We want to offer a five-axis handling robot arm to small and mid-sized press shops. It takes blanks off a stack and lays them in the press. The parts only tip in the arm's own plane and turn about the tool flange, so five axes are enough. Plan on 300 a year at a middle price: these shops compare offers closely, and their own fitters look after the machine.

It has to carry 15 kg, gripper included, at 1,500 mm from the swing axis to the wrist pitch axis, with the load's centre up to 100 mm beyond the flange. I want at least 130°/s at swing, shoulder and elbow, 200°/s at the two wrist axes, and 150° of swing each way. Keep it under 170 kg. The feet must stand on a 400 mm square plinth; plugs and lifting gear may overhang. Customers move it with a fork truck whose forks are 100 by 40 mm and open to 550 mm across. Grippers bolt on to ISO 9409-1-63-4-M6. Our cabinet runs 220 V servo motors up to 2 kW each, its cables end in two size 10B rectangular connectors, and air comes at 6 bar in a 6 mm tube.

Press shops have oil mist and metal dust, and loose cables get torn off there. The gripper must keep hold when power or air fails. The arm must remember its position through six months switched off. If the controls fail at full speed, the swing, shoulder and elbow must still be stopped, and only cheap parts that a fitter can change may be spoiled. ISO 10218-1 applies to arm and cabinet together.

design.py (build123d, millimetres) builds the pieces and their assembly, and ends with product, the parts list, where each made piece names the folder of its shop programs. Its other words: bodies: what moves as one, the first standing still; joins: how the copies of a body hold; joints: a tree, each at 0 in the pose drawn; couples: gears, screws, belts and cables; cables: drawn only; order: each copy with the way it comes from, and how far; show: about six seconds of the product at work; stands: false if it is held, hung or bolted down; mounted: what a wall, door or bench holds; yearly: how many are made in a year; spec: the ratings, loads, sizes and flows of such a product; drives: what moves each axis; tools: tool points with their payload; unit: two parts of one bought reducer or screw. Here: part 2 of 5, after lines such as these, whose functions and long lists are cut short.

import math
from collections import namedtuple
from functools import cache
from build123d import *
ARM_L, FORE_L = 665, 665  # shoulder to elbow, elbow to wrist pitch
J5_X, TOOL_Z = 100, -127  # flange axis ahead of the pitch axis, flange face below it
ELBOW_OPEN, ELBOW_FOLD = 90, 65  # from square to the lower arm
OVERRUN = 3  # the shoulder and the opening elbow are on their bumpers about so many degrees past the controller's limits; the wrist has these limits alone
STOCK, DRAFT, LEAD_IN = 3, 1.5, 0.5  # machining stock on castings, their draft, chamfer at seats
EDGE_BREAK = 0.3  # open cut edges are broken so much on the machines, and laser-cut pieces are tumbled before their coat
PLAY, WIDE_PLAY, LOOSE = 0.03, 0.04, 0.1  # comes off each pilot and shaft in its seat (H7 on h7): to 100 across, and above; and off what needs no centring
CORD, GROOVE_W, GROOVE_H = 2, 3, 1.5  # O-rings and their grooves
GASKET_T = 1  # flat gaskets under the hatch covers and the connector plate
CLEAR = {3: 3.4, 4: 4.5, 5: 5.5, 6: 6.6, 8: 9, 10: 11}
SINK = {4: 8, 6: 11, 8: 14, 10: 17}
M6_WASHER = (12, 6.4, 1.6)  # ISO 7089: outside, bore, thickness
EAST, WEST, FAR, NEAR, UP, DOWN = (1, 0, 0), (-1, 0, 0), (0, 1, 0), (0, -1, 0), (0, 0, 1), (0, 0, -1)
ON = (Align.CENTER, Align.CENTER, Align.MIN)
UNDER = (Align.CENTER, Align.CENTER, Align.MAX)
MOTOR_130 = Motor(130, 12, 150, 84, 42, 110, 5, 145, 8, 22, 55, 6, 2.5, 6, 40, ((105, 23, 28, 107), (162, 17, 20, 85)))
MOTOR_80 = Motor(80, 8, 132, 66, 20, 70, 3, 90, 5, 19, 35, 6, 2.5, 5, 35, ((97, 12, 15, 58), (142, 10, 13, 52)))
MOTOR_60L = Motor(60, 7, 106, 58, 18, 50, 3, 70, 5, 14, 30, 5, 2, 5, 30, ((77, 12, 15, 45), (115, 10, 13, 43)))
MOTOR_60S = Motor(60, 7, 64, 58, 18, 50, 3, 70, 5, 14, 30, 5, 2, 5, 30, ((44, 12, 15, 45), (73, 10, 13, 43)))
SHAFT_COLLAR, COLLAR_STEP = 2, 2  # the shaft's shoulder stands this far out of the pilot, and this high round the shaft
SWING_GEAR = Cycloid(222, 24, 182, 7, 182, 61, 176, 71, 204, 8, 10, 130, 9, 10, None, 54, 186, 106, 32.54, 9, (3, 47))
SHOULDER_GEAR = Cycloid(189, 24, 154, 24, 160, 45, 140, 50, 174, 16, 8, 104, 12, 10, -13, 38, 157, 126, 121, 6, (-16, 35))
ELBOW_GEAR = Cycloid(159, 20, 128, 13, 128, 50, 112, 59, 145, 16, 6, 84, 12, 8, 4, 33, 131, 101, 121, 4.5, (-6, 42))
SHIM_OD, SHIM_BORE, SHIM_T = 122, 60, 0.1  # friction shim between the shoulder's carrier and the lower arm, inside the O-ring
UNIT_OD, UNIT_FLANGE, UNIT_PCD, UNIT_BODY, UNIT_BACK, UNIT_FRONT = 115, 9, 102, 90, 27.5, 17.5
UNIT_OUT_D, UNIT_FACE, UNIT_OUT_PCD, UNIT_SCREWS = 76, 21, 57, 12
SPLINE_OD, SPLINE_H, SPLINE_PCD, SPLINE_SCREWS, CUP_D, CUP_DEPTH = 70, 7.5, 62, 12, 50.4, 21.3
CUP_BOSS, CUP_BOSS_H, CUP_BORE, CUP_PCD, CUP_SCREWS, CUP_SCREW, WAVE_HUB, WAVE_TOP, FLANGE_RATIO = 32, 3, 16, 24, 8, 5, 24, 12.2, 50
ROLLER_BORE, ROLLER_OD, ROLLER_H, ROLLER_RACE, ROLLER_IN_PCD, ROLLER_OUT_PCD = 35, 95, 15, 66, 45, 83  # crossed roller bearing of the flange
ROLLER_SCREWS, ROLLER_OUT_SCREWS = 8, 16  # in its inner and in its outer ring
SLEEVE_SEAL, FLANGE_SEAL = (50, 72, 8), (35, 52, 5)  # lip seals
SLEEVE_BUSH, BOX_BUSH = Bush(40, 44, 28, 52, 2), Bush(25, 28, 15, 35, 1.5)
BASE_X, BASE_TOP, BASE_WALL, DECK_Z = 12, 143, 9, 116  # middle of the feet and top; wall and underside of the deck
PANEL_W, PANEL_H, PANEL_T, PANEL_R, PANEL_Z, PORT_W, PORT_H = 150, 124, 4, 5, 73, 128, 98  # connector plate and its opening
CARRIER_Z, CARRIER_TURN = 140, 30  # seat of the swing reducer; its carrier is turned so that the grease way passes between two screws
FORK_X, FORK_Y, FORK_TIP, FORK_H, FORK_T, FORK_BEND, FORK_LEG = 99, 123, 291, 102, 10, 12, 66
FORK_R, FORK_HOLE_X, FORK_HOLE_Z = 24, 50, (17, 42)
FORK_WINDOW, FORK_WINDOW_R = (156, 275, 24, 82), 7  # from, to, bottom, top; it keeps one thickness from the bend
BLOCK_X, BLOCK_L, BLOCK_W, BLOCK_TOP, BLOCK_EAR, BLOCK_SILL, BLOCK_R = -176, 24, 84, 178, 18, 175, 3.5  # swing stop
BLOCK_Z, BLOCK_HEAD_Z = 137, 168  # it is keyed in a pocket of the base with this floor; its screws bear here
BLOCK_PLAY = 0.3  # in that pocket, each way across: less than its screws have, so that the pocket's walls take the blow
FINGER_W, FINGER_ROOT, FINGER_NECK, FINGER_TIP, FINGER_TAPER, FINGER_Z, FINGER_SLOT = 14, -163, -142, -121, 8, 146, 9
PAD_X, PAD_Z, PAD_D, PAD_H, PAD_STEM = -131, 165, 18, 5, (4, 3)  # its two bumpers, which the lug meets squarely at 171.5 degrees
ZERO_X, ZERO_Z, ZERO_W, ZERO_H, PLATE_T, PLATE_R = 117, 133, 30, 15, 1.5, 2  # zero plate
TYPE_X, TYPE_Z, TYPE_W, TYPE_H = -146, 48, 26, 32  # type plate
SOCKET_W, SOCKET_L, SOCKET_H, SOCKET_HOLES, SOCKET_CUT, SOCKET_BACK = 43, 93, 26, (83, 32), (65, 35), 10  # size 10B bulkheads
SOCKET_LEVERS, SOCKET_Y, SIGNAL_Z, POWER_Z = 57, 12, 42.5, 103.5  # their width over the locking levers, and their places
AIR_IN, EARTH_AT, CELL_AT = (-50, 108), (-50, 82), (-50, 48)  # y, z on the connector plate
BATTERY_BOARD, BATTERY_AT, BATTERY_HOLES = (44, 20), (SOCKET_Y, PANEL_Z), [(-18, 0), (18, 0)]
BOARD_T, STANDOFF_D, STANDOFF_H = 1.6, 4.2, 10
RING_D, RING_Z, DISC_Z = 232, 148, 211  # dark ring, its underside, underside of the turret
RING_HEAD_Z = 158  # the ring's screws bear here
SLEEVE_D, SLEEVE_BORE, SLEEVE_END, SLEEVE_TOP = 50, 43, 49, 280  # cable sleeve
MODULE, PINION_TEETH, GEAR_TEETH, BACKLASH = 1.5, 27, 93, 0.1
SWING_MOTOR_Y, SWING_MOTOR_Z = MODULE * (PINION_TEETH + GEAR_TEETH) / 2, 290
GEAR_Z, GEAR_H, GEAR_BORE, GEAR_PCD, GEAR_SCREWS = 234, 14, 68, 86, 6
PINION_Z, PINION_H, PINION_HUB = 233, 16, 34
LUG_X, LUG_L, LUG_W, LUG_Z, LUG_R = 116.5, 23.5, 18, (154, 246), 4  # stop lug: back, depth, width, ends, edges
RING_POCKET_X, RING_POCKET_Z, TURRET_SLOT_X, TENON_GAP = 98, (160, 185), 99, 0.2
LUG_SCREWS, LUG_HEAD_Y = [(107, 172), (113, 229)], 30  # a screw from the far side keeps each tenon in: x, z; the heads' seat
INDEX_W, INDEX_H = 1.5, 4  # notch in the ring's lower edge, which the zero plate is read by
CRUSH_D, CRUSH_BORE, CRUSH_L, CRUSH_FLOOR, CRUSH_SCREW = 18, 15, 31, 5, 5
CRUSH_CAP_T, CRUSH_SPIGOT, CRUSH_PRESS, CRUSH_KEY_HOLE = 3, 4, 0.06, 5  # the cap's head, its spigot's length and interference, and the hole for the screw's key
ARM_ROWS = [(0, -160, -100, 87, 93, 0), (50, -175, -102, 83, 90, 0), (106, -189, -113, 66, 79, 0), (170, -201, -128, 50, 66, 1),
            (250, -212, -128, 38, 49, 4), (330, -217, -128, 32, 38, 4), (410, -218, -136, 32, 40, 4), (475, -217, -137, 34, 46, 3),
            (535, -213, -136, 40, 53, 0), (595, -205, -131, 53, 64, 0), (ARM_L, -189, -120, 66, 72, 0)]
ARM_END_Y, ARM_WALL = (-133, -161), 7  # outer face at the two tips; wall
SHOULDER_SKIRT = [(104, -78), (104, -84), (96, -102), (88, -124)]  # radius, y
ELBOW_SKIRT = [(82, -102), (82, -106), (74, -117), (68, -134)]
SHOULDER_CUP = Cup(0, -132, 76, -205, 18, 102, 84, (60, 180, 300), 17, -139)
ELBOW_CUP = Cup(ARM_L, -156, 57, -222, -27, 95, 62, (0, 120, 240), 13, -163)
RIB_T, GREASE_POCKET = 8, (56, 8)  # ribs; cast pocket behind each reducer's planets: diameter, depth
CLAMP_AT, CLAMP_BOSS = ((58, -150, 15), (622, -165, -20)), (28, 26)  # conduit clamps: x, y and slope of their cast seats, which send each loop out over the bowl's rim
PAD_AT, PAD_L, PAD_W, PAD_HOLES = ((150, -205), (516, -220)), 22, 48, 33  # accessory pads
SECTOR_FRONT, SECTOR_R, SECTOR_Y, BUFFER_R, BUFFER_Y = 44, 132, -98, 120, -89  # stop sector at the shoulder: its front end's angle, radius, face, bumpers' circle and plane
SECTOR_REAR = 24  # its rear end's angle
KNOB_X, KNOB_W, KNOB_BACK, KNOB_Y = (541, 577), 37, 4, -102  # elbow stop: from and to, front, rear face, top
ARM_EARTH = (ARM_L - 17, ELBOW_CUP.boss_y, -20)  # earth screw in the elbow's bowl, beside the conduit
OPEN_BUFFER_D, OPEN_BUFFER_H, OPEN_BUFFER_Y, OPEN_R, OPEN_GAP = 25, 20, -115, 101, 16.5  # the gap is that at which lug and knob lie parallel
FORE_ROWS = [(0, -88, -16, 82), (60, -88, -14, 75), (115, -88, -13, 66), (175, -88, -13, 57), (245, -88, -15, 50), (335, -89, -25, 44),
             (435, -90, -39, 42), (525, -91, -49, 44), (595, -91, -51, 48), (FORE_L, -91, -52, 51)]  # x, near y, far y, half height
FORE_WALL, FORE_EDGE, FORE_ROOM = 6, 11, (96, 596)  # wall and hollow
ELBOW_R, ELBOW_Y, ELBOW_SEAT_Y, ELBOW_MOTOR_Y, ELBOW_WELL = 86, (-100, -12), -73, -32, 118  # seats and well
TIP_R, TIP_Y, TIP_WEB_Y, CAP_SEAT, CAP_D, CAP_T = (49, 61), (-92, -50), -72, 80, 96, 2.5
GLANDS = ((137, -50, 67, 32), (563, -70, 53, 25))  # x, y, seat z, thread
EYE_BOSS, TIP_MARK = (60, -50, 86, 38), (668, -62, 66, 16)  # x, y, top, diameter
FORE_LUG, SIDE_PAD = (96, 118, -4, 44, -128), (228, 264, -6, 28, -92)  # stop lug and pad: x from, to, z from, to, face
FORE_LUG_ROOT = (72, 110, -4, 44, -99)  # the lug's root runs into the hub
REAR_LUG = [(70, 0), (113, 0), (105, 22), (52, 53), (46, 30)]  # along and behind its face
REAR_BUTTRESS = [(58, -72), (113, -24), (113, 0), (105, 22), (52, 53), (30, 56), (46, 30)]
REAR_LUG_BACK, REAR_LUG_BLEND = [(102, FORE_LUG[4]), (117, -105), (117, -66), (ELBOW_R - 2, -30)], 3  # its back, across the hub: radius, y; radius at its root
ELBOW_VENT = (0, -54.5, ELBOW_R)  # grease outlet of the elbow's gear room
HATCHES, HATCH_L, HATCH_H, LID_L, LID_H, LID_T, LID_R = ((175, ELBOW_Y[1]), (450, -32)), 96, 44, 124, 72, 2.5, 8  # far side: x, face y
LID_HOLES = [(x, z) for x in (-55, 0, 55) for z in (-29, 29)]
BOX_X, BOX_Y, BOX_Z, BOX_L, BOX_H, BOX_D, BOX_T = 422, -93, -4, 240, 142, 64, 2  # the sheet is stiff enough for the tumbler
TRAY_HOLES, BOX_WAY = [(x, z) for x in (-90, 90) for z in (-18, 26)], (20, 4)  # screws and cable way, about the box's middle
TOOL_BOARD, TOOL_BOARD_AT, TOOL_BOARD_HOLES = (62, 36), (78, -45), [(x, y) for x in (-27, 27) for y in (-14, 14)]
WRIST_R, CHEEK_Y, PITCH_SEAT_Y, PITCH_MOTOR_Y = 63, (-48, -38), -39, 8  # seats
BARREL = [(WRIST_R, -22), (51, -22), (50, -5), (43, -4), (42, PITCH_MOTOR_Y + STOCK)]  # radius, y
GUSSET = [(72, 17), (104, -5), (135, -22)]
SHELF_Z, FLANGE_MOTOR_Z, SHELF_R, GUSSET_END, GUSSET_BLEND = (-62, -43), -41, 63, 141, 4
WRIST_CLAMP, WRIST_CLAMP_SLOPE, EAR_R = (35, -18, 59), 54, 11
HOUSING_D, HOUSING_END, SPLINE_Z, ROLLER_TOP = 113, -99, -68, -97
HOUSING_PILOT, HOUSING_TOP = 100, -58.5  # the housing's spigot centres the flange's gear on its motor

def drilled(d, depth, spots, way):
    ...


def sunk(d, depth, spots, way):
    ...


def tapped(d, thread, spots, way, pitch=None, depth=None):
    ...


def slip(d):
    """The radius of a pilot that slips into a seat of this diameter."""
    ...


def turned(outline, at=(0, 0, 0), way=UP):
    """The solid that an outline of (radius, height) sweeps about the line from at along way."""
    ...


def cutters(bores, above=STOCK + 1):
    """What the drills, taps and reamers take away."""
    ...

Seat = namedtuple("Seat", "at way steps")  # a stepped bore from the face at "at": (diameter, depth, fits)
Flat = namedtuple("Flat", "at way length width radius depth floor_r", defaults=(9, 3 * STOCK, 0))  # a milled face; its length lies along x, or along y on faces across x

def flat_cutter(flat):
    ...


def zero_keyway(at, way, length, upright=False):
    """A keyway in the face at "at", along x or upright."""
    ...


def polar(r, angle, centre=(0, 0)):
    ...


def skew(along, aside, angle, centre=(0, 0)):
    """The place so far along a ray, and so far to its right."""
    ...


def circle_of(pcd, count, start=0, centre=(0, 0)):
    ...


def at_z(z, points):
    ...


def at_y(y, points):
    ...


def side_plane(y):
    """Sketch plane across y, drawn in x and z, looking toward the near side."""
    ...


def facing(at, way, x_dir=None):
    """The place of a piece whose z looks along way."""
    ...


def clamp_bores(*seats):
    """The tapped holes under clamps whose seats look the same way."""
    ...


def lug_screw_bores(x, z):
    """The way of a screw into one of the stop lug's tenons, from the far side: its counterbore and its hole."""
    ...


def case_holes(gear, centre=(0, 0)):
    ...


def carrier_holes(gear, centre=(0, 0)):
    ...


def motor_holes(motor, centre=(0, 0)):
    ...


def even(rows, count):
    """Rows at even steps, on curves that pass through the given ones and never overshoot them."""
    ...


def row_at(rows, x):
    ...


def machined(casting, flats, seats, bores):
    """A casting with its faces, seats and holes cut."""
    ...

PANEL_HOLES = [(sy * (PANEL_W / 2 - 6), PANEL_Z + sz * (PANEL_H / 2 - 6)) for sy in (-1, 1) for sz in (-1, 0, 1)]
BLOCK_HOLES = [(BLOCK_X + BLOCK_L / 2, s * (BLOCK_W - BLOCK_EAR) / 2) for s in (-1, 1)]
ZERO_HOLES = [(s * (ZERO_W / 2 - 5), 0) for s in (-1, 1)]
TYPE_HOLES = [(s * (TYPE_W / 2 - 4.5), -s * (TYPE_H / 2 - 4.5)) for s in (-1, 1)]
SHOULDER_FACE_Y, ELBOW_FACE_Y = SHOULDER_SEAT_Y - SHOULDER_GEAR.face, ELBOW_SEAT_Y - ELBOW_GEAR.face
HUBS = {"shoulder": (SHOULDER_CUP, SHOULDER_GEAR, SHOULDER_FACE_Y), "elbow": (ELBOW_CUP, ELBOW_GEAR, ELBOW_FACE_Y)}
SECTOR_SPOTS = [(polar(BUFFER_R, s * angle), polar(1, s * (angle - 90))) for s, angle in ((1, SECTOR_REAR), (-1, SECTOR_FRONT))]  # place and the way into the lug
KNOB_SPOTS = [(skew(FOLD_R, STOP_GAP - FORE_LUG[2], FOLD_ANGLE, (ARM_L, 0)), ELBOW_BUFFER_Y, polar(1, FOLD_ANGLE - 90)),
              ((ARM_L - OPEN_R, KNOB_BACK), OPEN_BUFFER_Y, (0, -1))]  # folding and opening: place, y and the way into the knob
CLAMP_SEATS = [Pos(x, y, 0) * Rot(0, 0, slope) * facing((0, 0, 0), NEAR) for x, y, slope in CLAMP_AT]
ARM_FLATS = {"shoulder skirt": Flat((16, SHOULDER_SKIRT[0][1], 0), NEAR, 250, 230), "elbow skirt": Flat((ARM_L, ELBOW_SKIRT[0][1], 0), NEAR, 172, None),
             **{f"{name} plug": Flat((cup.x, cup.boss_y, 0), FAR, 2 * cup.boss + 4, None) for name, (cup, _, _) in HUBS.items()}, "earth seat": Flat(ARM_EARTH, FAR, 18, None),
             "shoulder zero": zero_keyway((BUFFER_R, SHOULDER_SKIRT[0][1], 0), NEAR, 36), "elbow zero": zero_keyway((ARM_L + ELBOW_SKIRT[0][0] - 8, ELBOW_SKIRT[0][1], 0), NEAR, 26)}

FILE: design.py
ARM_SEATS = {"shoulder reducer": Seat((0, SHOULDER_SKIRT[0][1], 0), NEAR, [(SHOULDER_GEAR.od + 3, 3, 0), (SHOULDER_GEAR.body + 4, 23, 0), (SHOULDER_GEAR.carrier, SHOULDER_SKIRT[0][1] - SHOULDER_FACE_Y + SHIM_T, 1)]),
             "elbow reducer": Seat((ARM_L, ELBOW_SKIRT[0][1], 0), NEAR, [(ELBOW_GEAR.body + 2, 22, 0), (ELBOW_GEAR.carrier, ELBOW_SKIRT[0][1] - ELBOW_FACE_Y, 1)])}
ARM_BORES = {**{f"{name} carrier": tapped(gear.out_screw, gear.out_screw + 9, at_y(face, carrier_holes(gear, (cup.x, 0))), NEAR) for name, (cup, gear, face) in HUBS.items()},
             **{f"{name} plug": tapped(12, 14, [(cup.x, cup.boss_y, 0)], FAR, 1.5, face - cup.boss_y + 1) for name, (cup, _, face) in HUBS.items()},
             **{f"{name} clamp": clamp_bores(seat) for name, seat in zip(HUBS, CLAMP_SEATS)}, "earth screw": tapped(4, 11, [ARM_EARTH], FAR),
             "pads": tapped(6, 10, [(x, y, s * PAD_HOLES / 2) for x, y in PAD_AT for s in (-1, 1)], FAR, depth=22),
             "inner pads": tapped(6, 16, [(x, round(row_at(ARM_ROWS, x)[2]), s * PAD_HOLES / 2) for x, _ in PAD_AT for s in (-1, 1)], NEAR),  # in line with the pads' holes
             **{f"{name} bumper": tapped(6, 12, [(x, BUFFER_Y, z)], (wx, 0, wz)) for name, ((x, z), (wx, wz)) in zip(("rear", "front"), SECTOR_SPOTS)},
             **{f"{name} bumper": tapped(6, 12, [(x, y, z)], (wx, 0, wz)) for name, ((x, z), y, (wx, wz)) in zip(("folding", "opening"), KNOB_SPOTS)}}


def arm_section(x, outer, inner, crease, half, flute):
    """Across the lower arm: a crowned and fluted outer face, a crease, sides that widen, a round inner edge, and draft on the inner face."""
    r, crown = min(20, 0.45 * half, 0.45 * (inner - outer)), 0.05 * crease
    edge = inner - (half - r) * math.tan(math.radians(DRAFT))
    face = [(outer, -crease), (outer - 0.45 * crown, -0.76 * crease), (outer - 0.75 * crown + 0.45 * flute, -0.42 * crease), (outer - crown + flute, 0)]
    face += [(y, -z) for y, z in face[-2::-1]]
    side = [(outer, crease), ((outer + edge - r) / 2, crease + 0.66 * (half - crease)), (edge - r, half), (edge - 0.3 * r, half - 0.3 * r), (edge, half - r)]
    edges = [Edge.make_spline([Vector(x, y, z) for y, z in face], parameters=[0, 0.12, 0.29, 0.5, 0.71, 0.88, 1])]
    edges += [Edge.make_spline([Vector(x, y, s * z) for y, z in side], parameters=[0, 0.3, 0.6, 0.8, 1]) for s in (1, -1)]
    return Wire(edges + [Edge.make_line((x, edge, s * (half - r)), (x, inner, 0)) for s in (1, -1)])


def arm_end(row, tip_y, way):
    """Rows that close the arm round a hub."""
    x, outer, inner, crease, half, _ = row
    turns = [math.radians(a) for a in (20, 40, 56, 70, 82)]
    return [(x + way * half * math.sin(t), outer + (tip_y - outer) * math.sin(t), inner, crease * math.cos(t), half * math.cos(t), 0) for t in turns][::way]


def side_boss(x0, x1, z0, z1, face, root, corner):
    """A pad on a link's side, with draft both ways from the parting at z = 0."""
    with BuildPart() as pad:
        for height in filter(None, (z0, z1)):
            with BuildSketch():
                with Locations(((x0 + x1) / 2, (face + root) / 2)):
                    RectangleRounded(x1 - x0, abs(face - root), corner)
            extrude(amount=abs(height), dir=(0, 0, height), taper=DRAFT)
    return pad.part


def elbow_knob():
    """The stop between the forearm's two lugs, with a bumper's seat on each side."""
    (x, z), _, (wx, wz) = KNOB_SPOTS[0]
    with BuildPart() as knob:
        add(side_boss(*KNOB_X, -KNOB_W, KNOB_BACK, KNOB_Y, KNOB_Y - 56, 4))
        with BuildSketch(side_plane(KNOB_Y + 1)):
            with Locations(Pos(x, z) * Rot(0, 0, math.degrees(math.atan2(-wz, -wx)))):
                Rectangle(30, 80, align=(Align.MIN, Align.CENTER))
        extrude(amount=70, mode=Mode.SUBTRACT)
    return knob.part


@cache
def arm_body():
    rows = arm_end(ARM_ROWS[0], ARM_END_Y[0], -1) + ARM_ROWS + arm_end(ARM_ROWS[-1], ARM_END_Y[1], 1)
    with BuildPart() as arm:
        add(Solid.make_loft([arm_section(*row) for row in even(rows, 44)]))
        for x, skirt in ((0, SHOULDER_SKIRT), (ARM_L, ELBOW_SKIRT)):
            (r, y), end = skirt[0], skirt[-1][1]
            add(turned([(0, y + STOCK), (r, y + STOCK), *skirt[1:], (0, end)], (x, 0, 0), FAR))
        back = SHOULDER_SKIRT[0][1] + STOCK
        x, z = polar(1, SECTOR_REAR)
        with BuildSketch(Plane(origin=(0, 0, 0), x_dir=(x, 0, z), z_dir=(-z, 0, x))):
            Polygon((80, back), (80, SECTOR_Y - 18), (SECTOR_R, SECTOR_Y), (SECTOR_R, back), align=None)  # stop sector
        revolve(axis=Axis.Y, revolution_arc=SECTOR_REAR + SECTOR_FRONT)
        add(elbow_knob())
        for x, y in PAD_AT:
            with BuildSketch(side_plane(y)):
                with Locations((x, 0)):
                    RectangleRounded(PAD_L, PAD_W, 4)
            extrude(amount=-14)
    return arm.part


def cup_room(cup):
    """The bowl in a hub, less its ribs and its plug boss."""
    with BuildPart() as room:
        for y, x, long, wide in ((cup.floor, 0, cup.floor_r - 7, cup.floor_r - 7), (cup.floor - 5, 0, cup.floor_r, cup.floor_r), (cup.mouth, cup.shift, cup.long, cup.wide)):
            with BuildSketch(side_plane(y)):
                with Locations((cup.x + x, 0)):
                    Ellipse(long + 0.01, wide)
        loft(ruled=True)
        hub = [(0, cup.floor + 1), (cup.boss + 13, cup.floor + 1), (cup.boss + 12, cup.floor - 2), (cup.boss + 1, cup.floor - 2), (cup.boss, cup.boss_y - STOCK), (0, cup.boss_y - STOCK)]
        add(turned(hub, (cup.x, 0, 0), FAR), mode=Mode.SUBTRACT)
        for angle in cup.ribs:
            x, z = polar(1, angle)
            with BuildSketch(Plane(origin=(cup.x, 0, 0), x_dir=(x, 0, z), z_dir=(-z, 0, x))):
                top = cup.floor - (7 if x * cup.shift < -10 else 22)
                Polygon((5, cup.floor + 1), (5, cup.boss_y + 2), (cup.boss + 12, cup.boss_y + 2), (cup.long, top), (cup.long, cup.floor + 1), align=None)
            extrude(amount=RIB_T / 2, both=True, mode=Mode.SUBTRACT)
    return room.part


@cache
def arm_room():
    """Both bowls and the hollow shaft between them, which follows the flute, so that the wall is even from crease to crease."""
    rows = []
    for x in range(70, 611, 30):
        _, outer, inner, crease, half, flute = row_at(ARM_ROWS, x)
        floor = min(inner - ARM_WALL, SHOULDER_CUP.floor - 2, ELBOW_CUP.floor - 2 + max(0, 550 - x) / 4)
        rows.append((x, outer + ARM_WALL, floor, crease - ARM_WALL - max(0, 160 - x, x - 530) / 3, half - ARM_WALL - max(0, 160 - x, x - 530) / 3, flute))
    with BuildPart() as room:
        add(Solid.make_loft([arm_section(*row) for row in rows]))
        for (cup, _, _), seat in zip(HUBS.values(), CLAMP_SEATS):
            add(cup_room(cup))
            with BuildSketch(Plane(seat)):  # boss of the conduit clamp
                RectangleRounded(*CLAMP_BOSS, 5)
            extrude(amount=-26, taper=-3, mode=Mode.SUBTRACT)
        x, y, z = ARM_EARTH
        add(turned([(0, ELBOW_CUP.floor + 1), (8, ELBOW_CUP.floor + 1), (7, y - STOCK), (0, y - STOCK)], (x, 0, z), FAR), mode=Mode.SUBTRACT)
    return room.part


def grease_pocket(hub):
    (cup, _, face), (d, depth) = HUBS[hub], GREASE_POCKET
    return turned([(0, -STOCK - 1), (d / 2, -STOCK - 1), (d / 2, depth - 3), (d / 2 - 3, depth), (0, depth)], (cup.x, face, 0), NEAR)


@cache
def make_lower_arm():
    return machined(arm_body() - arm_room() - [grease_pocket(hub) for hub in HUBS], ARM_FLATS, ARM_SEATS, ARM_BORES)


# ================================================================ forearm
J4 = (FORE_L, 0)
PITCH_FACE_Y = PITCH_SEAT_Y - UNIT_FACE
ELBOW_HEAD_Y, BOX_PAD = -28, (200, 62)  # the case's screws bear here; pad under the box
VENT_L, VENT_W, VENT_H, VENT_R = 28, 5, 1, 2.2  # a groove across the pitch reducer's seat, between two screws, vents the room under the wrist cover
VENT_X, VENT_Z = FORE_L - 30, -7
FORE_FLATS = {"near face of the elbow": Flat((0, ELBOW_Y[0], 0), FAR, 2 * ELBOW_R, None, floor_r=2), "far face of the elbow": Flat((0, ELBOW_Y[1], 0), NEAR, 2 * ELBOW_R + 4, None),
              "wrist cover": Flat((FORE_L, TIP_Y[0], 0), FAR, 2 * TIP_R[0] + 14, None), "far face of the wrist": Flat((FORE_L, TIP_Y[1], 0), NEAR, 2 * TIP_R[1] + 8, None),
              "box": Flat((BOX_X, BOX_Y, 0), FAR, BOX_PAD[0] + 16, BOX_PAD[1] + 8),
              **{f"{name} cover": Flat((x, y, 0), NEAR, LID_L + 14, LID_H + 14) for name, (x, y) in zip(("elbow", "forearm"), HATCHES)},
              **{f"{name} gland": Flat((x, y, z), DOWN, m + 17, None) for name, (x, y, z, m) in zip(("elbow", "wrist"), GLANDS)}, "lifting eye": Flat(EYE_BOSS[:3], DOWN, EYE_BOSS[3] + 5, None),
              "elbow zero": zero_keyway((0, ELBOW_Y[0], ELBOW_R - 3), FAR, 14, True), "pitch zero": zero_keyway((FORE_L, TIP_Y[1], TIP_R[1] - 2), NEAR, 16, True),
              "cover vent": Flat((VENT_X, PITCH_FACE_Y - VENT_H, VENT_Z), NEAR, VENT_L, VENT_W, VENT_R)}
FORE_SEATS = {"elbow reducer": Seat((0, ELBOW_Y[0], 0), FAR, [(ELBOW_GEAR.od + 1, ELBOW_SEAT_Y - ELBOW_Y[0], 0), (ELBOW_GEAR.pilot, ELBOW_SEAT_Y - ELBOW_Y[0] + ELBOW_GEAR.back + 2, 1),
                                                              (MOTOR_80.pilot, ELBOW_MOTOR_Y - ELBOW_Y[0] + 1, 1)]),  # the motor's seat runs through, to be bored with the reducer's
              "elbow motor": Seat((0, ELBOW_Y[1], 0), NEAR, [(ELBOW_WELL, ELBOW_Y[1] - ELBOW_MOTOR_Y, 0), (MOTOR_80.pilot, ELBOW_Y[1] - ELBOW_MOTOR_Y + 1, 1)]),
              "wrist cover": Seat((FORE_L, TIP_Y[0], 0), FAR, [(CAP_SEAT, TIP_WEB_Y - TIP_Y[0], 1), (42, PITCH_FACE_Y - TIP_Y[0] + 1, 0)]),
              "box bush": Seat((BOX_X + BOX_WAY[0], BOX_Y, BOX_Z + BOX_WAY[1]), FAR, [(BOX_BUSH.od, BOX_BUSH.seat, 1)]),
              "pitch reducer": Seat((FORE_L, TIP_Y[1], 0), NEAR, [(UNIT_PCD + 10, 4, 0), (UNIT_BODY + 3, 7.5, 0), (UNIT_OUT_D, TIP_Y[1] - PITCH_FACE_Y, 1)])}
FORE_BORES = {"case screw heads": sunk(M6_WASHER[0] + 1, ELBOW_Y[1] - ELBOW_HEAD_Y, at_y(ELBOW_Y[1], case_holes(ELBOW_GEAR)), NEAR),
              "case screws": drilled(CLEAR[ELBOW_GEAR.screw], ELBOW_HEAD_Y - ELBOW_SEAT_Y + 1, at_y(ELBOW_HEAD_Y, case_holes(ELBOW_GEAR)), NEAR),
              "elbow motor": tapped(MOTOR_80.screw, 14, at_y(ELBOW_MOTOR_Y, motor_holes(MOTOR_80)), NEAR, depth=15.5),
              "grease plug": tapped(10, 10, [ELBOW_VENT], DOWN, 1), "grease way": drilled(4, 31, [ELBOW_VENT], DOWN),
              "pitch output screws": drilled(CLEAR[4], PITCH_FACE_Y - TIP_WEB_Y + 1, at_y(PITCH_FACE_Y, circle_of(UNIT_OUT_PCD, UNIT_SCREWS, 0, J4)), NEAR),
              "box plate": tapped(5, 12, [(BOX_X + x, BOX_Y, BOX_Z + z) for x, z in TRAY_HOLES], FAR),
              "fixture holes": drilled(CLEAR[6], 17, [(HATCHES[1][0] + s * (HATCH_L / 2 - 10), BOX_Y - STOCK, t * (HATCH_H / 2 - 7)) for s in (-1, 1) for t in (-1, 1)], FAR),  # under the box
              "covers": tapped(4, 13, [(x + u, y, v) for x, y in HATCHES for u, v in LID_HOLES], NEAR),
              **{f"{name} gland": tapped(m, 19, [(x, y, z)], DOWN, 1.5, 23) for name, (x, y, z, m) in zip(("elbow", "wrist"), GLANDS)},
              "lifting eye": tapped(10, 21, [EYE_BOSS[:3]], DOWN)}  # for an eye bolt DIN 580 M10


def fore_section(x, near, far, half, edge):
    """Across the forearm: a box with round edges, whose sides lean in from the parting."""
    lean = half * math.tan(math.radians(DRAFT))
    face = Face(Wire.make_polygon([(x, near, 0), (x, near + lean, half), (x, far - lean, half), (x, far, 0), (x, far - lean, -half), (x, near + lean, -half)]))
    return face.fillet_2d(edge, [v for v in face.vertices() if abs(v.Z) > 1]).outer_wire()


def rear_lug():
    face, end, rim = REAR_LUG_BACK[0][1], REAR_LUG_BACK[-1][1], ELBOW_Y[0] + 1
    ray = 270 - ELBOW_OPEN - OVERRUN
    place = lambda along, behind: skew(along, KNOB_BACK + OPEN_GAP + behind, ray)
    with BuildPart() as lug:
        for outline, y in ((REAR_LUG, face), (REAR_BUTTRESS, rim)):
            with BuildSketch(side_plane(end)) as plan:
                Polygon(*[place(*corner) for corner in outline[::-1]], align=None)
                for corner in (REAR_BUTTRESS[1], REAR_LUG[2]):
                    if corner in outline:
                        fillet(plan.vertices().sort_by_distance((*place(*corner), 0))[0], 12)
            extrude(amount=end - y)
        x, z = place((REAR_LUG[0][0] + REAR_LUG[1][0]) / 2, 0)
        with BuildSketch(Plane(origin=(x, rim, z), x_dir=NEAR, z_dir=at_y(0, [polar(1, ray)])[0])):  # blend of its face into the buttress
            with Locations((REAR_LUG_BLEND, REAR_LUG_BLEND)):
                Rectangle(REAR_LUG_BLEND + 1, REAR_LUG_BLEND + 1, align=Align.MAX)
                Circle(REAR_LUG_BLEND, mode=Mode.SUBTRACT)
        extrude(amount=(REAR_LUG[1][0] - REAR_LUG[0][0]) / 2 - 2, both=True)
        add(turned([(ELBOW_R + LEAD_IN, face), *REAR_LUG_BACK, (ELBOW_R - 4, end), (ELBOW_R - 4, ELBOW_Y[0] - STOCK), (ELBOW_R + LEAD_IN, ELBOW_Y[0] - STOCK)], way=FAR), mode=Mode.INTERSECT)  # clear of the lower arm's skirt
    return lug.part

@cache
def fore_body():
    with BuildPart() as arm:
        add(Solid.make_loft([fore_section(*row, FORE_EDGE) for row in even(FORE_ROWS, 16)]))
        near, far = ELBOW_Y
        add(turned([(0, near - STOCK), (ELBOW_R - 2, near - STOCK), (ELBOW_R, near + 4), (ELBOW_R, far - 5), (ELBOW_R - 3, far + STOCK), (0, far + STOCK)], way=FAR))
        near, far = TIP_Y
        add(turned([(0, near - STOCK), (TIP_R[0], near - STOCK), (TIP_R[0] + 3, near + 14), (TIP_R[1], far - 6), (TIP_R[1], far + STOCK), (0, far + STOCK)], (FORE_L, 0, 0), FAR))
        for x, y, top, d in [(x, y, z + STOCK, m + 12) for x, y, z, m in GLANDS] + [(*EYE_BOSS[:2], EYE_BOSS[2] + STOCK, EYE_BOSS[3]), TIP_MARK]:
            add(turned([(0, top - 24), (d / 2 + 1, top - 24), (d / 2, top - 1.5), (d / 2 - 1.5, top), (0, top)], (x, y, 0)))
        add([side_boss(*FORE_LUG, -76, 4), side_boss(*FORE_LUG_ROOT, -70, 8), rear_lug()])
        add(side_boss(*SIDE_PAD, -78, 3))
        add(side_boss(BOX_X - BOX_PAD[0] / 2, BOX_X + BOX_PAD[0] / 2, -BOX_PAD[1] / 2, BOX_PAD[1] / 2, BOX_Y - STOCK, -78, 4))
        for x, y in HATCHES:
            add(side_boss(x - LID_L / 2 - 1, x + LID_L / 2 + 1, -LID_H / 2, LID_H / 2, y + STOCK, y - 28, 3))
    return arm.part


@cache
def fore_room():
    """The hollow of the forearm with its two hatches."""
    start, end = FORE_ROOM
    rows = [row_at(FORE_ROWS, start + (end - start) * k / 10) for k in range(11)]
    with BuildPart() as room:
        add(Solid.make_loft([fore_section(x, near + FORE_WALL, far - FORE_WALL, half - FORE_WALL, 6) for x, near, far, half in rows]))
        for x, y in HATCHES:
            with BuildSketch(side_plane(y + 3 * STOCK)):
                with Locations((x, 0)):
                    RectangleRounded(HATCH_L, HATCH_H, 10)
            extrude(amount=39)
    return room.part


@cache
def fore_bores():
    """The cored gear room of the elbow and the eye of the wrist."""
    r, well, way = ELBOW_GEAR.pilot / 2 - STOCK, ELBOW_WELL / 2 - STOCK, MOTOR_80.pilot / 2 - STOCK
    elbow = [(0, ELBOW_Y[0] - 9), (r + 15, ELBOW_Y[0] - 9), (r + 15, ELBOW_SEAT_Y - STOCK), (r, ELBOW_SEAT_Y - STOCK), (r, -54), (r - 4, -51), (way, -51),
             (way, ELBOW_MOTOR_Y + STOCK), (well, ELBOW_MOTOR_Y + STOCK), (well, ELBOW_Y[1] + 9), (0, ELBOW_Y[1] + 9)]
    eye = [(0, TIP_Y[0] - 9), (CAP_SEAT / 2 - STOCK, TIP_Y[0] - 9), (CAP_SEAT / 2 - STOCK, TIP_WEB_Y - STOCK), (18, TIP_WEB_Y - STOCK), (18, PITCH_FACE_Y + STOCK),
           (35, PITCH_FACE_Y + STOCK), (35, TIP_Y[1] + 9), (0, TIP_Y[1] + 9)]
    return turned(elbow, way=FAR), turned(eye, (FORE_L, 0, 0), FAR)


@cache
def make_forearm():
    return machined(fore_body() - fore_room() - fore_bores(), FORE_FLATS, FORE_SEATS, FORE_BORES)


# ================================================================ wrist bracket
J5 = (J5_X, 0)
ROLLER_HOLES = circle_of(ROLLER_OUT_PCD, ROLLER_OUT_SCREWS, 180 / ROLLER_OUT_SCREWS)
WRIST_CLAMP_SEAT = Pos(WRIST_CLAMP) * Rot(0, WRIST_CLAMP_SLOPE, 0) * facing((0, 0, 0), FAR)
WRIST_FLATS = {"flange housing": Flat((J5_X, 0, SHELF_Z[0]), UP, 2 * SHELF_R + 4, None), "flange motor": Flat((J5_X, 0, FLANGE_MOTOR_Z), DOWN, 66, 66, 7.5),
               "pitch motor": Flat((0, PITCH_MOTOR_Y, 0), NEAR, 86, None), "clamp": Flat(WRIST_CLAMP, NEAR, 2 * EAR_R + 4, None),
               "pitch zero": zero_keyway((0, CHEEK_Y[0], WRIST_R - 2), FAR, 14, True),
               "flange zero": zero_keyway((J5_X + SHELF_R + 1, 0, SHELF_Z[0]), UP, 14)}  # its key is on a gauge that is pinned in the tool flange's dowel hole
WRIST_SEATS = {"pitch reducer": Seat((0, CHEEK_Y[0], 0), FAR, [(UNIT_OD + 1, PITCH_SEAT_Y - CHEEK_Y[0], 0), (UNIT_BODY, PITCH_SEAT_Y - CHEEK_Y[0] + UNIT_BACK + 1, 1),
                                                                 (MOTOR_60L.pilot, PITCH_MOTOR_Y - CHEEK_Y[0] + STOCK + 1, 1)]),
               "pitch motor": Seat((0, PITCH_MOTOR_Y, 0), NEAR, [(MOTOR_60L.pilot, 1, 1)]),
               "flange drive": Seat((J5_X, 0, SHELF_Z[0]), UP, [(HOUSING_PILOT, HOUSING_TOP - SHELF_Z[0], 1), (SPLINE_OD - 1, 6, 0), (MOTOR_60S.pilot, FLANGE_MOTOR_Z - SHELF_Z[0] + STOCK + 1, 1)]),
               "flange motor": Seat((*J5, FLANGE_MOTOR_Z), DOWN, [(MOTOR_60S.pilot, 1, 1)])}
WRIST_BORES = {"pitch reducer": tapped(4, 13, at_y(PITCH_SEAT_Y, circle_of(UNIT_PCD, UNIT_SCREWS)), FAR, depth=14.5),
               "pitch motor": tapped(5, 11, at_y(PITCH_MOTOR_Y, motor_holes(MOTOR_60L)), NEAR), "clamp": clamp_bores(WRIST_CLAMP_SEAT),
               "flange motor": tapped(5, 11, at_z(FLANGE_MOTOR_Z, motor_holes(MOTOR_60S, J5)), DOWN, depth=12.5),
               "flange housing": tapped(4, 9, [(J5_X + x, y, HOUSING_TOP) for x, y in ROLLER_HOLES], UP)}


@cache
def wrist_body():
    with BuildPart() as wrist:
        with BuildSketch(side_plane(CHEEK_Y[0])):  # cheek: the disc and its gusset
            with BuildLine():
                disc = CenterArc((0, 0), WRIST_R, 52, 218)
                edge = Spline([disc @ 0] + GUSSET, tangents=[-(disc % 0), (0.9, -0.42)])
                nose = TangentArc(edge @ 1, (GUSSET_END, SHELF_Z[1] + 9), tangent=edge % 1)
                Polyline(nose @ 1, (GUSSET_END, SHELF_Z[1] - 2), (J5_X, -WRIST_R), disc @ 1)
            make_face()
        extrude(amount=CHEEK_Y[0] - CHEEK_Y[1])
        add(turned([(0, CHEEK_Y[1] - 1), (WRIST_R - 0.5, CHEEK_Y[1] - 1), (WRIST_R - 1, BARREL[0][1]), *BARREL[1:], (0, BARREL[-1][1])], way=FAR))
        with BuildSketch(Plane.XY.offset(SHELF_Z[0] - STOCK)):  # shelf of the flange drive
            with Locations(J5):
                Circle(SHELF_R)
                with Locations((SHELF_R, 0)):  # zero mark on the nose
                    Rectangle(8, 16)
        extrude(amount=SHELF_Z[1] - SHELF_Z[0] + STOCK, taper=DRAFT)
        with BuildSketch(Plane.XY.offset(SHELF_Z[0] - 0.5)):  # web from the shelf to the barrel
            Polygon((0, CHEEK_Y[1] - 2), (J5_X, CHEEK_Y[1] - 2), (J5_X, 0), polar(SHELF_R - 2, 132, J5), (0, 0), align=None)
        extrude(amount=SHELF_Z[1] - SHELF_Z[0])
        with BuildSketch(Plane.YZ.offset(J5_X)):  # blend of the gusset into the shelf
            with Locations((CHEEK_Y[0] - GUSSET_BLEND, SHELF_Z[1] + GUSSET_BLEND)):
                Rectangle(GUSSET_BLEND + 1, GUSSET_BLEND + 1, align=(Align.MIN, Align.MAX))
                Circle(GUSSET_BLEND, mode=Mode.SUBTRACT)
        extrude(amount=math.sqrt((SHELF_R - 1) ** 2 - (CHEEK_Y[0] - GUSSET_BLEND) ** 2), both=True)
        with BuildSketch(Plane.XY.offset(SHELF_Z[1] - 1)):  # face of the flange motor
            with Locations(J5):
                RectangleRounded(64, 64, 6)
        extrude(amount=FLANGE_MOTOR_Z + STOCK - SHELF_Z[1] + 1, taper=DRAFT)
        with BuildSketch(side_plane(CHEEK_Y[0] + 0.5)):  # ear of the conduit clamp
            with Locations((WRIST_CLAMP[0], WRIST_CLAMP[2])):
                Circle(EAR_R)
                Polygon(polar(EAR_R, 100), polar(42, 185), polar(28, -78), polar(EAR_R, 15), align=None)
        extrude(amount=CHEEK_Y[0] - BARREL[0][1] + 1)
        add(turned([(0, BARREL[0][1] - 2), (EAR_R - 0.5, BARREL[0][1] - 2), (EAR_R - 0.5, WRIST_CLAMP[1] + 2), (0, WRIST_CLAMP[1] + 2)], (WRIST_CLAMP[0], 0, WRIST_CLAMP[2]), FAR))
    return wrist.part


@cache
def wrist_room():
    r = UNIT_BODY / 2 - STOCK
    return turned([(0, CHEEK_Y[0] - 9), (r + 1, CHEEK_Y[0] - 9), (r, -14), (22, -14), (21, PITCH_MOTOR_Y + 9), (0, PITCH_MOTOR_Y + 9)], way=FAR)


@cache
def make_wrist_bracket():
    return machined(wrist_body() - wrist_room(), WRIST_FLATS, WRIST_SEATS, WRIST_BORES)


# ================================================================ small pieces of the base
FORK_FOOT, FORK_SHOULDER = 1, (50, 25)  # lower edge above the floor; the leg's slope starts at this height and runs in so far


def make_fork_bracket():
    """The front bracket of the far side, about the middle of the feet."""
    tip, outer = FORK_X - FORK_LEG, FORK_BEND + FORK_T
    with BuildPart() as fork:
        with BuildSketch(Plane.XY.offset(FORK_FOOT)) as plan:
            Polygon((tip, FORK_Y), (FORK_X, FORK_Y), (FORK_X, FORK_TIP), (FORK_X - FORK_T, FORK_TIP), (FORK_X - FORK_T, FORK_Y + FORK_T), (tip, FORK_Y + FORK_T), align=None)
            fillet(plan.vertices().sort_by_distance((FORK_X, FORK_Y, 0))[0], outer)
            fillet(plan.vertices().sort_by_distance((FORK_X - FORK_T, FORK_Y + FORK_T, 0))[0], FORK_BEND)
        extrude(amount=FORK_H - FORK_FOOT)
        fillet(fork.edges().filter_by(Axis.X).group_by(Axis.Y)[-1], FORK_R)
        y0, y1, z0, z1 = FORK_WINDOW
        with BuildSketch(Plane.YZ.offset(FORK_X)):
            with Locations(((y0 + y1) / 2, (z0 + z1) / 2)):
                RectangleRounded(y1 - y0, z1 - z0, FORK_WINDOW_R)
        extrude(amount=-FORK_T - 1, mode=Mode.SUBTRACT)
        with BuildSketch(side_plane(FORK_Y)):
            Polygon((tip, FORK_SHOULDER[0]), (tip + FORK_SHOULDER[1], FORK_H), (tip, FORK_H), align=None)
            with Locations([(FORK_HOLE_X, z) for z in FORK_HOLE_Z]):
                Circle(CLEAR[10] / 2)
        extrude(amount=-FORK_T, mode=Mode.SUBTRACT)
    return fork.part


def make_fork_bracket_mirrored():
    with BuildPart() as fork:
        add(make_fork_bracket())
        mirror(about=Plane.XZ, mode=Mode.REPLACE)
    return fork.part


def finger_half(x):
    return FINGER_W / 2 - max(0, x - FINGER_NECK) * math.tan(math.radians(FINGER_TAPER))


BLOCK_H, BLOCK_BACK, BLOCK_FRONT, BLOCK_HALF = BLOCK_TOP - BLOCK_Z, BLOCK_X + BLOCK_PLAY / 2, BLOCK_X + BLOCK_L - BLOCK_PLAY / 2, (BLOCK_W - BLOCK_PLAY) / 2
BLOCK_SIDE = [(BLOCK_BACK, BLOCK_HALF, BLOCK_R), (BLOCK_FRONT, BLOCK_HALF, BLOCK_R), (BLOCK_FRONT, FINGER_W / 2 + FINGER_SLOT, 2), (FINGER_ROOT, FINGER_W / 2 + FINGER_SLOT, FINGER_SLOT / 2 - 0.1),
              (FINGER_ROOT, FINGER_W / 2, FINGER_SLOT / 2 - 0.1), (FINGER_NECK, FINGER_W / 2, 0), (FINGER_TIP, finger_half(FINGER_TIP), 1)]  # x, y, corner radius
BLOCK_PLAN = [(x, -y, r) for x, y, r in BLOCK_SIDE] + BLOCK_SIDE[::-1]
PAD_SPOTS = [((PAD_X, s * finger_half(PAD_X), PAD_Z - BLOCK_Z), (*polar(-1, s * (90 - FINGER_TAPER)), 0)) for s in (-1, 1)]  # place and the way into the finger
BLOCK_BORES = [drilled(CLEAR[8], BLOCK_H + 1, at_z(BLOCK_H, BLOCK_HOLES), DOWN), sunk(SINK[8], BLOCK_TOP - BLOCK_HEAD_Z, at_z(BLOCK_H, BLOCK_HOLES), DOWN),
               *[sunk(PAD_STEM[0], PAD_STEM[1] + 0.2, [at], way) for at, way in PAD_SPOTS]]


def make_stop_block():
    with BuildPart() as block:
        with BuildSketch() as plan:
            Polygon(*[(x, y) for x, y, _ in BLOCK_PLAN], align=None)
            for x, y, r in BLOCK_PLAN:
                if r:
                    fillet(plan.vertices().sort_by_distance((x, y, 0))[0], r)
        extrude(amount=BLOCK_H)
        with Locations((BLOCK_X, 0, BLOCK_SILL - BLOCK_Z)):  # between the ears
            Box(200, BLOCK_W - 2 * BLOCK_EAR, BLOCK_H, align=ON, mode=Mode.SUBTRACT)
        with Locations((BLOCK_FRONT, 0, 0)):  # the finger passes over the pocket's rim
            Box(BLOCK_W, 2 * FINGER_W, FINGER_Z - BLOCK_Z, align=(Align.MIN, Align.CENTER, Align.MIN), mode=Mode.SUBTRACT)
        for bore in BLOCK_BORES:
            add(cutters([bore], 1), mode=Mode.SUBTRACT)
    return block.part


# The lug lies with its back on z = 0 and its lower end on x = 0. Its tenons: from x, to x, length.
LUG_H, LUG_T = LUG_Z[1] - LUG_Z[0], LUG_W - LOOSE
RING_TENON = RING_POCKET_Z[0] + TENON_GAP - LUG_Z[0], RING_POCKET_Z[1] - TENON_GAP - LUG_Z[0], LUG_X - RING_POCKET_X
TURRET_TENON = DISC_Z + 1 - LUG_Z[0], LUG_H, LUG_X - TURRET_SLOT_X - LUG_R
LUG_BORE = tapped(6, LUG_T + 2, [(z - LUG_Z[0], -LUG_T / 2, x - LUG_X) for x, z in LUG_SCREWS], FAR)


def make_stop_lug():
    with BuildPart() as lug:
        Box(LUG_H, LUG_T, LUG_L, align=(Align.MIN, Align.CENTER, Align.MIN))
        fillet(lug.edges().filter_by(Axis.X).group_by(Axis.Z)[-1], LUG_R)
        start, end, length = RING_TENON
        with BuildSketch():
            with Locations(((start + end) / 2, 0)):
                RectangleRounded(end - start, LUG_T, LUG_R)
        extrude(amount=-length)
        start, end, length = TURRET_TENON
        with Locations(((start + end) / 2, 0, 0)):
            Box(end - start, LUG_T, length, align=UNDER)
        add(cutters([LUG_BORE]), mode=Mode.SUBTRACT)
    return lug.part


def plate(width, height, corner, thickness, holes=(), windows=()):
    """A flat piece with round holes (x, y, diameter) and windows (x, y, width, height)."""
    with BuildPart() as sheet:
        with BuildSketch():
            RectangleRounded(width, height, corner)
            for x, y, d in holes:
                with Locations((x, y)):
                    Circle(d / 2, mode=Mode.SUBTRACT)
            for x, y, w, h in windows:
                with Locations((x, y)):
                    RectangleRounded(w, h, PLATE_R, mode=Mode.SUBTRACT)
        extrude(amount=thickness)
    return sheet.part


ZERO_TICKS, TICK_W, TICK_DEPTH = ((-4, 4), (0, 9), (4, 4)), 0.2, 0.3  # place and length


def make_zero_plate():
    with BuildPart() as scale_plate:
        add(plate(ZERO_W, ZERO_H, PLATE_R, PLATE_T, [(x, y, CLEAR[3]) for x, y in ZERO_HOLES]))
        for x, length in ZERO_TICKS:
            with Locations((x, ZERO_H / 2 - 1 - length / 2, PLATE_T)):
                Box(TICK_W, length, TICK_DEPTH, align=UNDER, mode=Mode.SUBTRACT)
    return scale_plate.part


def make_type_plate():
    return plate(TYPE_W, TYPE_H, PLATE_R, PLATE_T, [(x, y, CLEAR[3]) for x, y in TYPE_HOLES])


def on_panel(y, z):
    """A place on the connector plate, seen from behind the robot."""
    return -y, z - PANEL_Z


UNION_THREAD, HOLDER_THREAD = 12, 20  # of the air unions and of the cell's holder
SOCKET_SCREWS = [(sx * SOCKET_HOLES[0] / 2, sy * SOCKET_HOLES[1] / 2) for sx in (-1, 1) for sy in (-1, 1)]
PANEL_SOCKETS = [on_panel(SOCKET_Y, z) for z in (SIGNAL_Z, POWER_Z)]
PANEL_STANDOFFS = [on_panel(BATTERY_AT[0] + u, BATTERY_AT[1] + v) for u, v in BATTERY_HOLES]
PANEL_CUTS = [(*on_panel(y, z), CLEAR[4]) for y, z in PANEL_HOLES] + [(*on_panel(*AIR_IN), UNION_THREAD + 0.2), (*on_panel(*CELL_AT), HOLDER_THREAD + 0.2)]
PANEL_WINDOWS = [(x, y, *SOCKET_CUT) for x, y in PANEL_SOCKETS]
PANEL_BORES = [tapped(4, PANEL_T + 1.5, at_z(PANEL_T, [(x + u, y + v) for x, y in PANEL_SOCKETS for u, v in SOCKET_SCREWS] + [on_panel(*EARTH_AT)]), DOWN),
               drilled(STANDOFF_D, PANEL_T + 1, at_z(PANEL_T, PANEL_STANDOFFS), DOWN)]


def make_connector_plate():
    with BuildPart() as panel:
        add(plate(PANEL_W, PANEL_H, PANEL_R, PANEL_T, PANEL_CUTS, PANEL_WINDOWS))
        add(cutters(PANEL_BORES), mode=Mode.SUBTRACT)
    return panel.part


def make_connector_gasket():
    return plate(PANEL_W, PANEL_H, PANEL_R, GASKET_T, [(*on_panel(y, z), CLEAR[4]) for y, z in PANEL_HOLES], [(0, 0, PORT_W, PORT_H)])


def make_battery_board():
    return plate(*BATTERY_BOARD, PLATE_R, BOARD_T, [(x, y, 3.2) for x, y in BATTERY_HOLES])


def make_tool_board():
    return plate(*TOOL_BOARD, PLATE_R, BOARD_T, [(x, y, 3.2) for x, y in TOOL_BOARD_HOLES])


# ================================================================ turned pieces: outlines of (radius, z)
def lathe_piece(outline, bores=()):
    with BuildPart() as piece:
        with BuildSketch(Plane.XZ):
            Polygon(*outline, align=None)
        revolve(axis=Axis.Z)
        for bore in bores:
            add(cutters([bore], 0.01), mode=Mode.SUBTRACT)
    return piece.part


C = LEAD_IN
RING_H, RING_SEAT = DISC_Z - RING_Z - 0.3, DISC_Z - SWING_GEAR.flange - RING_Z
RING_OUTSIDE = [(RING_D / 2 - 3, 0), (RING_D / 2, 7), (RING_D / 2, RING_H - C), (RING_D / 2 - C, RING_H)]
RING_RECESS = [((SWING_GEAR.pcd + SINK[10]) / 2, 0), ((SWING_GEAR.pcd + SINK[10]) / 2, RING_HEAD_Z - RING_Z), (SWING_GEAR.body / 2 + 1, RING_HEAD_Z - RING_Z)]  # for the screws' heads
RING_INSIDE = [(SWING_GEAR.body / 2 + 1, RING_SEAT), (SWING_GEAR.od / 2 + 0.1, RING_SEAT), (SWING_GEAR.od / 2 + 0.1, RING_H - C), (SWING_GEAR.od / 2 + 0.1 + C, RING_H)]
RING_BORES = [drilled(CLEAR[10], RING_SEAT + RING_Z - RING_HEAD_Z + 1, at_z(RING_HEAD_Z - RING_Z, case_holes(SWING_GEAR)), UP),
              *lug_screw_bores(LUG_SCREWS[0][0], LUG_SCREWS[0][1] - RING_Z)]
RING_POCKET = Flat((RING_POCKET_X, 0, sum(RING_POCKET_Z) / 2 - RING_Z), WEST, LUG_W, RING_POCKET_Z[1] - RING_POCKET_Z[0], LUG_R, LUG_X - RING_POCKET_X)
INDEX_X = RING_RECESS[0][0] - INDEX_W  # the notch runs through the ring's lower lip


def make_swing_ring():
    with BuildPart() as ring:
        add(lathe_piece(RING_OUTSIDE + RING_INSIDE[::-1] + RING_RECESS[::-1], RING_BORES))
        add(flat_cutter(RING_POCKET), mode=Mode.SUBTRACT)
        with Locations((INDEX_X, 0, 0)):
            Box(LUG_X - INDEX_X, INDEX_W, INDEX_H, align=(Align.MIN, Align.CENTER, Align.MIN), mode=Mode.SUBTRACT)
    return ring.part


SLEEVE_FOOT, SLEEVE_H, SLEEVE_PRESS = CARRIER_Z - DECK_Z, SLEEVE_TOP - DECK_Z, 0.06
SLEEVE_OUTSIDE = [(SLEEVE_END / 2 - 0.5, 0), ((SLEEVE_END + SLEEVE_PRESS) / 2, 1.5), ((SLEEVE_END + SLEEVE_PRESS) / 2, SLEEVE_FOOT), (SLEEVE_D / 2 + 1.5, SLEEVE_FOOT),
                  (SLEEVE_D / 2 + 1.5, SLEEVE_FOOT + 6), (SLEEVE_D / 2, SLEEVE_FOOT + 8), (SLEEVE_D / 2, SLEEVE_H - 2.5), (SLEEVE_D / 2 - 1, SLEEVE_H)]
SLEEVE_MOUTH = [(SLEEVE_BUSH.od / 2 + C, 0), (SLEEVE_BUSH.od / 2, C), (SLEEVE_BUSH.od / 2, SLEEVE_BUSH.seat + 1), (SLEEVE_BORE / 2, SLEEVE_BUSH.seat + 1.5)]
SLEEVE_INSIDE = SLEEVE_MOUTH + [(r, SLEEVE_H - z) for r, z in SLEEVE_MOUTH[::-1]]


def make_cable_sleeve():
    return lathe_piece(SLEEVE_OUTSIDE + SLEEVE_INSIDE[::-1])


def tip_radius(teeth):
    return MODULE * (teeth + 2) / 2


def tooth_gaps(teeth):
    """The gaps of a 20 degree involute wheel with a tooth on +x."""
    pitch, root = MODULE * teeth / 2, MODULE * (teeth - 2.5) / 2
    base = pitch * math.cos(math.radians(20))
    involute = lambda r: math.tan(math.acos(base / r)) - math.acos(base / r)
    half = lambda r: math.degrees((math.pi * MODULE + 2 * BACKLASH) / (4 * pitch) + involute(max(r, base)) - involute(pitch))
    radii = [root + (tip_radius(teeth) + 0.3 - root) * k / 5 for k in range(6)]
    with BuildSketch() as gap:
        with BuildLine():
            flanks = [Spline([polar(r, 180 / teeth + s * half(r)) for r in radii]) for s in (-1, 1)]
            Line(flanks[0] @ 0, flanks[1] @ 0)
            Line(flanks[0] @ 1, flanks[1] @ 1)
        make_face()
    return [gap.face().rotate(Axis.Z, 360 * k / teeth) for k in range(teeth)]


def keyway_depth(motor):
    return motor.shaft / 2 + motor.key_h + 0.3


def keyway(motor, height):
    return Solid.make_box(keyway_depth(motor), motor.key, height + 2, Plane((0, -motor.key / 2, -1)))


GEAR_SINK = 6.5
GEAR_OUTSIDE = [(tip_radius(GEAR_TEETH) - C, 0), (tip_radius(GEAR_TEETH), C), (tip_radius(GEAR_TEETH), GEAR_H - C), (tip_radius(GEAR_TEETH) - C, GEAR_H)]
GEAR_INSIDE = [(GEAR_BORE / 2 + C, 0), (GEAR_BORE / 2, C), (GEAR_BORE / 2, GEAR_H - C), (GEAR_BORE / 2 + C, GEAR_H)]
GEAR_BORES = [sunk(SINK[6], GEAR_SINK, at_z(GEAR_H, circle_of(GEAR_PCD, GEAR_SCREWS)), DOWN), drilled(CLEAR[6], GEAR_H + 1, at_z(GEAR_H, circle_of(GEAR_PCD, GEAR_SCREWS)), DOWN)]


def make_centre_gear():
    with BuildPart() as gear:
        add(lathe_piece(GEAR_OUTSIDE + GEAR_INSIDE[::-1], GEAR_BORES))
        extrude(tooth_gaps(GEAR_TEETH), amount=GEAR_H, dir=UP, mode=Mode.SUBTRACT)
    return gear.part


PINION_L = SWING_MOTOR_Z - MOTOR_130.spigot - SHAFT_COLLAR - PINION_Z
PINION_OUTSIDE = [(tip_radius(PINION_TEETH) - 1, 0), (tip_radius(PINION_TEETH), 1), (tip_radius(PINION_TEETH), PINION_H), (PINION_HUB / 2 + 1, PINION_H), (PINION_HUB / 2, PINION_H + 1),
                  (PINION_HUB / 2, PINION_L - C), (PINION_HUB / 2 - C, PINION_L)]
PINION_INSIDE = [(MOTOR_130.shaft / 2 + C, 0), (MOTOR_130.shaft / 2, C), (MOTOR_130.shaft / 2, PINION_L - C), (MOTOR_130.shaft / 2 + C, PINION_L)]


def make_swing_pinion():
    with BuildPart() as pinion:
        add(lathe_piece(PINION_OUTSIDE + PINION_INSIDE[::-1]))
        extrude(tooth_gaps(PINION_TEETH), amount=PINION_H + 1, dir=UP, mode=Mode.SUBTRACT)
        add(keyway(MOTOR_130, PINION_L), mode=Mode.SUBTRACT)
    return pinion.part


# An O-ring, squeezed by a fifth, holds and seals the wrist cover; a blade under the bevelled rim lifts it.
CAP_SPIGOT, CAP_RING, CAP_GROOVE_Z, CAP_GROOVE_W = 7, 76, -5, 2.5
CAP_SPIGOT_R, CAP_GROOVE_R = CAP_SEAT / 2 - LOOSE, CAP_SEAT / 2 - 0.8 * CORD
CAP_OUTSIDE = [(CAP_SPIGOT_R - C, -CAP_SPIGOT), (CAP_SPIGOT_R, C - CAP_SPIGOT), (CAP_SPIGOT_R, 0), (CAP_D / 2 - 1.5, 0), (CAP_D / 2, 0.6), (CAP_D / 2, CAP_T - 1), (CAP_D / 2 - 2, CAP_T)]
CAP_GROOVE = [(CAP_SPIGOT_R, CAP_GROOVE_Z), (CAP_GROOVE_R, CAP_GROOVE_Z), (CAP_GROOVE_R, CAP_GROOVE_Z + CAP_GROOVE_W), (CAP_SPIGOT_R, CAP_GROOVE_Z + CAP_GROOVE_W)]
CAP_INSIDE = [(CAP_SEAT / 2 - 4, -CAP_SPIGOT), (CAP_SEAT / 2 - 4, 0)]


def make_wrist_cover():
    return lathe_piece(CAP_OUTSIDE[:2] + CAP_GROOVE + CAP_OUTSIDE[2:] + [(0, CAP_T), (0, 0)] + CAP_INSIDE[::-1])


SEAL_Z, CUP_ROOM = ROLLER_TOP + 1.8, 54  # the flange's lip seal stands here; bore round the flexspline
CORNER_R = SPLINE_OD / 2 + CORD  # the housing's O-ring lies in a corner inside the screws

HOUSING_OUTSIDE = [(HOUSING_D / 2 - 1, HOUSING_END), (HOUSING_D / 2, HOUSING_END + 1), (HOUSING_D / 2, SHELF_Z[0] - 5), (HOUSING_D / 2 - 2, SHELF_Z[0] - 3), (HOUSING_D / 2 - 2, SHELF_Z[0] - 0.3),
                   (slip(HOUSING_PILOT), SHELF_Z[0] - 0.3), (slip(HOUSING_PILOT), HOUSING_TOP - 0.3), (slip(HOUSING_PILOT) - 0.3, HOUSING_TOP)]
HOUSING_INSIDE = [(ROLLER_OD / 2 + C, HOUSING_END), (ROLLER_OD / 2, HOUSING_END + C), (ROLLER_OD / 2, ROLLER_TOP), (ROLLER_RACE / 2 + 2, ROLLER_TOP), (ROLLER_RACE / 2 + 2, ROLLER_TOP + 0.6),
                  (FLANGE_SEAL[1] / 2 - 2, ROLLER_TOP + 0.6), (FLANGE_SEAL[1] / 2 - 2, SEAL_Z), (FLANGE_SEAL[1] / 2, SEAL_Z), (FLANGE_SEAL[1] / 2, SEAL_Z + FLANGE_SEAL[2]),
                  (CUP_ROOM / 2, SEAL_Z + FLANGE_SEAL[2] + 2), (CUP_ROOM / 2, SPLINE_Z), (SPLINE_OD / 2, SPLINE_Z), (SPLINE_OD / 2, HOUSING_TOP - GROOVE_H - 0.3),
                  (SPLINE_OD / 2 + 0.3, HOUSING_TOP - GROOVE_H), (CORNER_R + 0.2, HOUSING_TOP - GROOVE_H), (CORNER_R + 0.2, HOUSING_TOP)]
HOUSING_BORES = [drilled(CLEAR[4], HOUSING_TOP - HOUSING_END + 1, at_z(HOUSING_TOP, ROLLER_HOLES), DOWN), tapped(3, 10, at_z(SPLINE_Z, circle_of(SPLINE_PCD, SPLINE_SCREWS)), DOWN)]


def make_flange_housing():
    return lathe_piece(HOUSING_OUTSIDE + HOUSING_INSIDE[::-1], HOUSING_BORES)


# At pitch and flange the wave generator is keyed and clamped on the motor's shaft, between a spacer on the shaft's shoulder and a cap on its end.
WAVE_Z = FLANGE_MOTOR_Z - SPLINE_Z  # from the motor's face to the generator's outer face
WAVE_SPACER_L = WAVE_Z - MOTOR_60S.spigot - SHAFT_COLLAR - WAVE_TOP
WAVE_CAP_ROOM, WAVE_CAP_FLOOR = (19, 3.5), 2.5  # clear of the key and the shaft's end
WAVE_CAP_H = WAVE_CAP_ROOM[1] + WAVE_CAP_FLOOR
WAVE_SPACER_INSIDE = [((MOTOR_60S.shaft + LOOSE) / 2, 0), ((MOTOR_60S.shaft + LOOSE) / 2, WAVE_SPACER_L)]
WAVE_CAP_INSIDE = [(CLEAR[5] / 2, 0), (CLEAR[5] / 2, WAVE_CAP_FLOOR), (WAVE_CAP_ROOM[0] / 2, WAVE_CAP_FLOOR), (WAVE_CAP_ROOM[0] / 2, WAVE_CAP_H)]


def wave_outside(length):
    return [(WAVE_HUB / 2 - C, 0), (WAVE_HUB / 2, C), (WAVE_HUB / 2, length - C), (WAVE_HUB / 2 - C, length)]


def make_wave_spacer():
    with BuildPart() as spacer:
        add(lathe_piece(wave_outside(WAVE_SPACER_L) + WAVE_SPACER_INSIDE[::-1]))
        add(keyway(MOTOR_60S, WAVE_SPACER_L), mode=Mode.SUBTRACT)
    return spacer.part


def make_wave_cap():
    return lathe_piece(wave_outside(WAVE_CAP_H) + WAVE_CAP_INSIDE[::-1])


# The crush tube stands with its floor on z = 0, and its cap with the shoulder that bears on the tube's mouth.
CRUSH_OUTSIDE = [(CRUSH_D / 2 - EDGE_BREAK, 0), (CRUSH_D / 2, EDGE_BREAK), (CRUSH_D / 2, CRUSH_L)]
CRUSH_INSIDE = [(CRUSH_BORE / 2 + EDGE_BREAK, CRUSH_L), (CRUSH_BORE / 2, CRUSH_L - EDGE_BREAK), (CRUSH_BORE / 2, CRUSH_FLOOR), (CLEAR[CRUSH_SCREW] / 2, CRUSH_FLOOR), (CLEAR[CRUSH_SCREW] / 2, 0)]
CRUSH_SPIGOT_R = (CRUSH_BORE + CRUSH_PRESS) / 2
CRUSH_CAP_OUTSIDE = [(CRUSH_SPIGOT_R - C, -CRUSH_SPIGOT), (CRUSH_SPIGOT_R, C - CRUSH_SPIGOT), (CRUSH_SPIGOT_R, 0), (CRUSH_D / 2, 0), (CRUSH_D / 2, CRUSH_CAP_T - C), (CRUSH_D / 2 - C, CRUSH_CAP_T)]


def make_crush_tube():
    return lathe_piece(CRUSH_OUTSIDE + CRUSH_INSIDE)


def make_crush_cap():
    return lathe_piece(CRUSH_CAP_OUTSIDE + [(CRUSH_KEY_HOLE / 2, CRUSH_CAP_T), (CRUSH_KEY_HOLE / 2, -CRUSH_SPIGOT)])
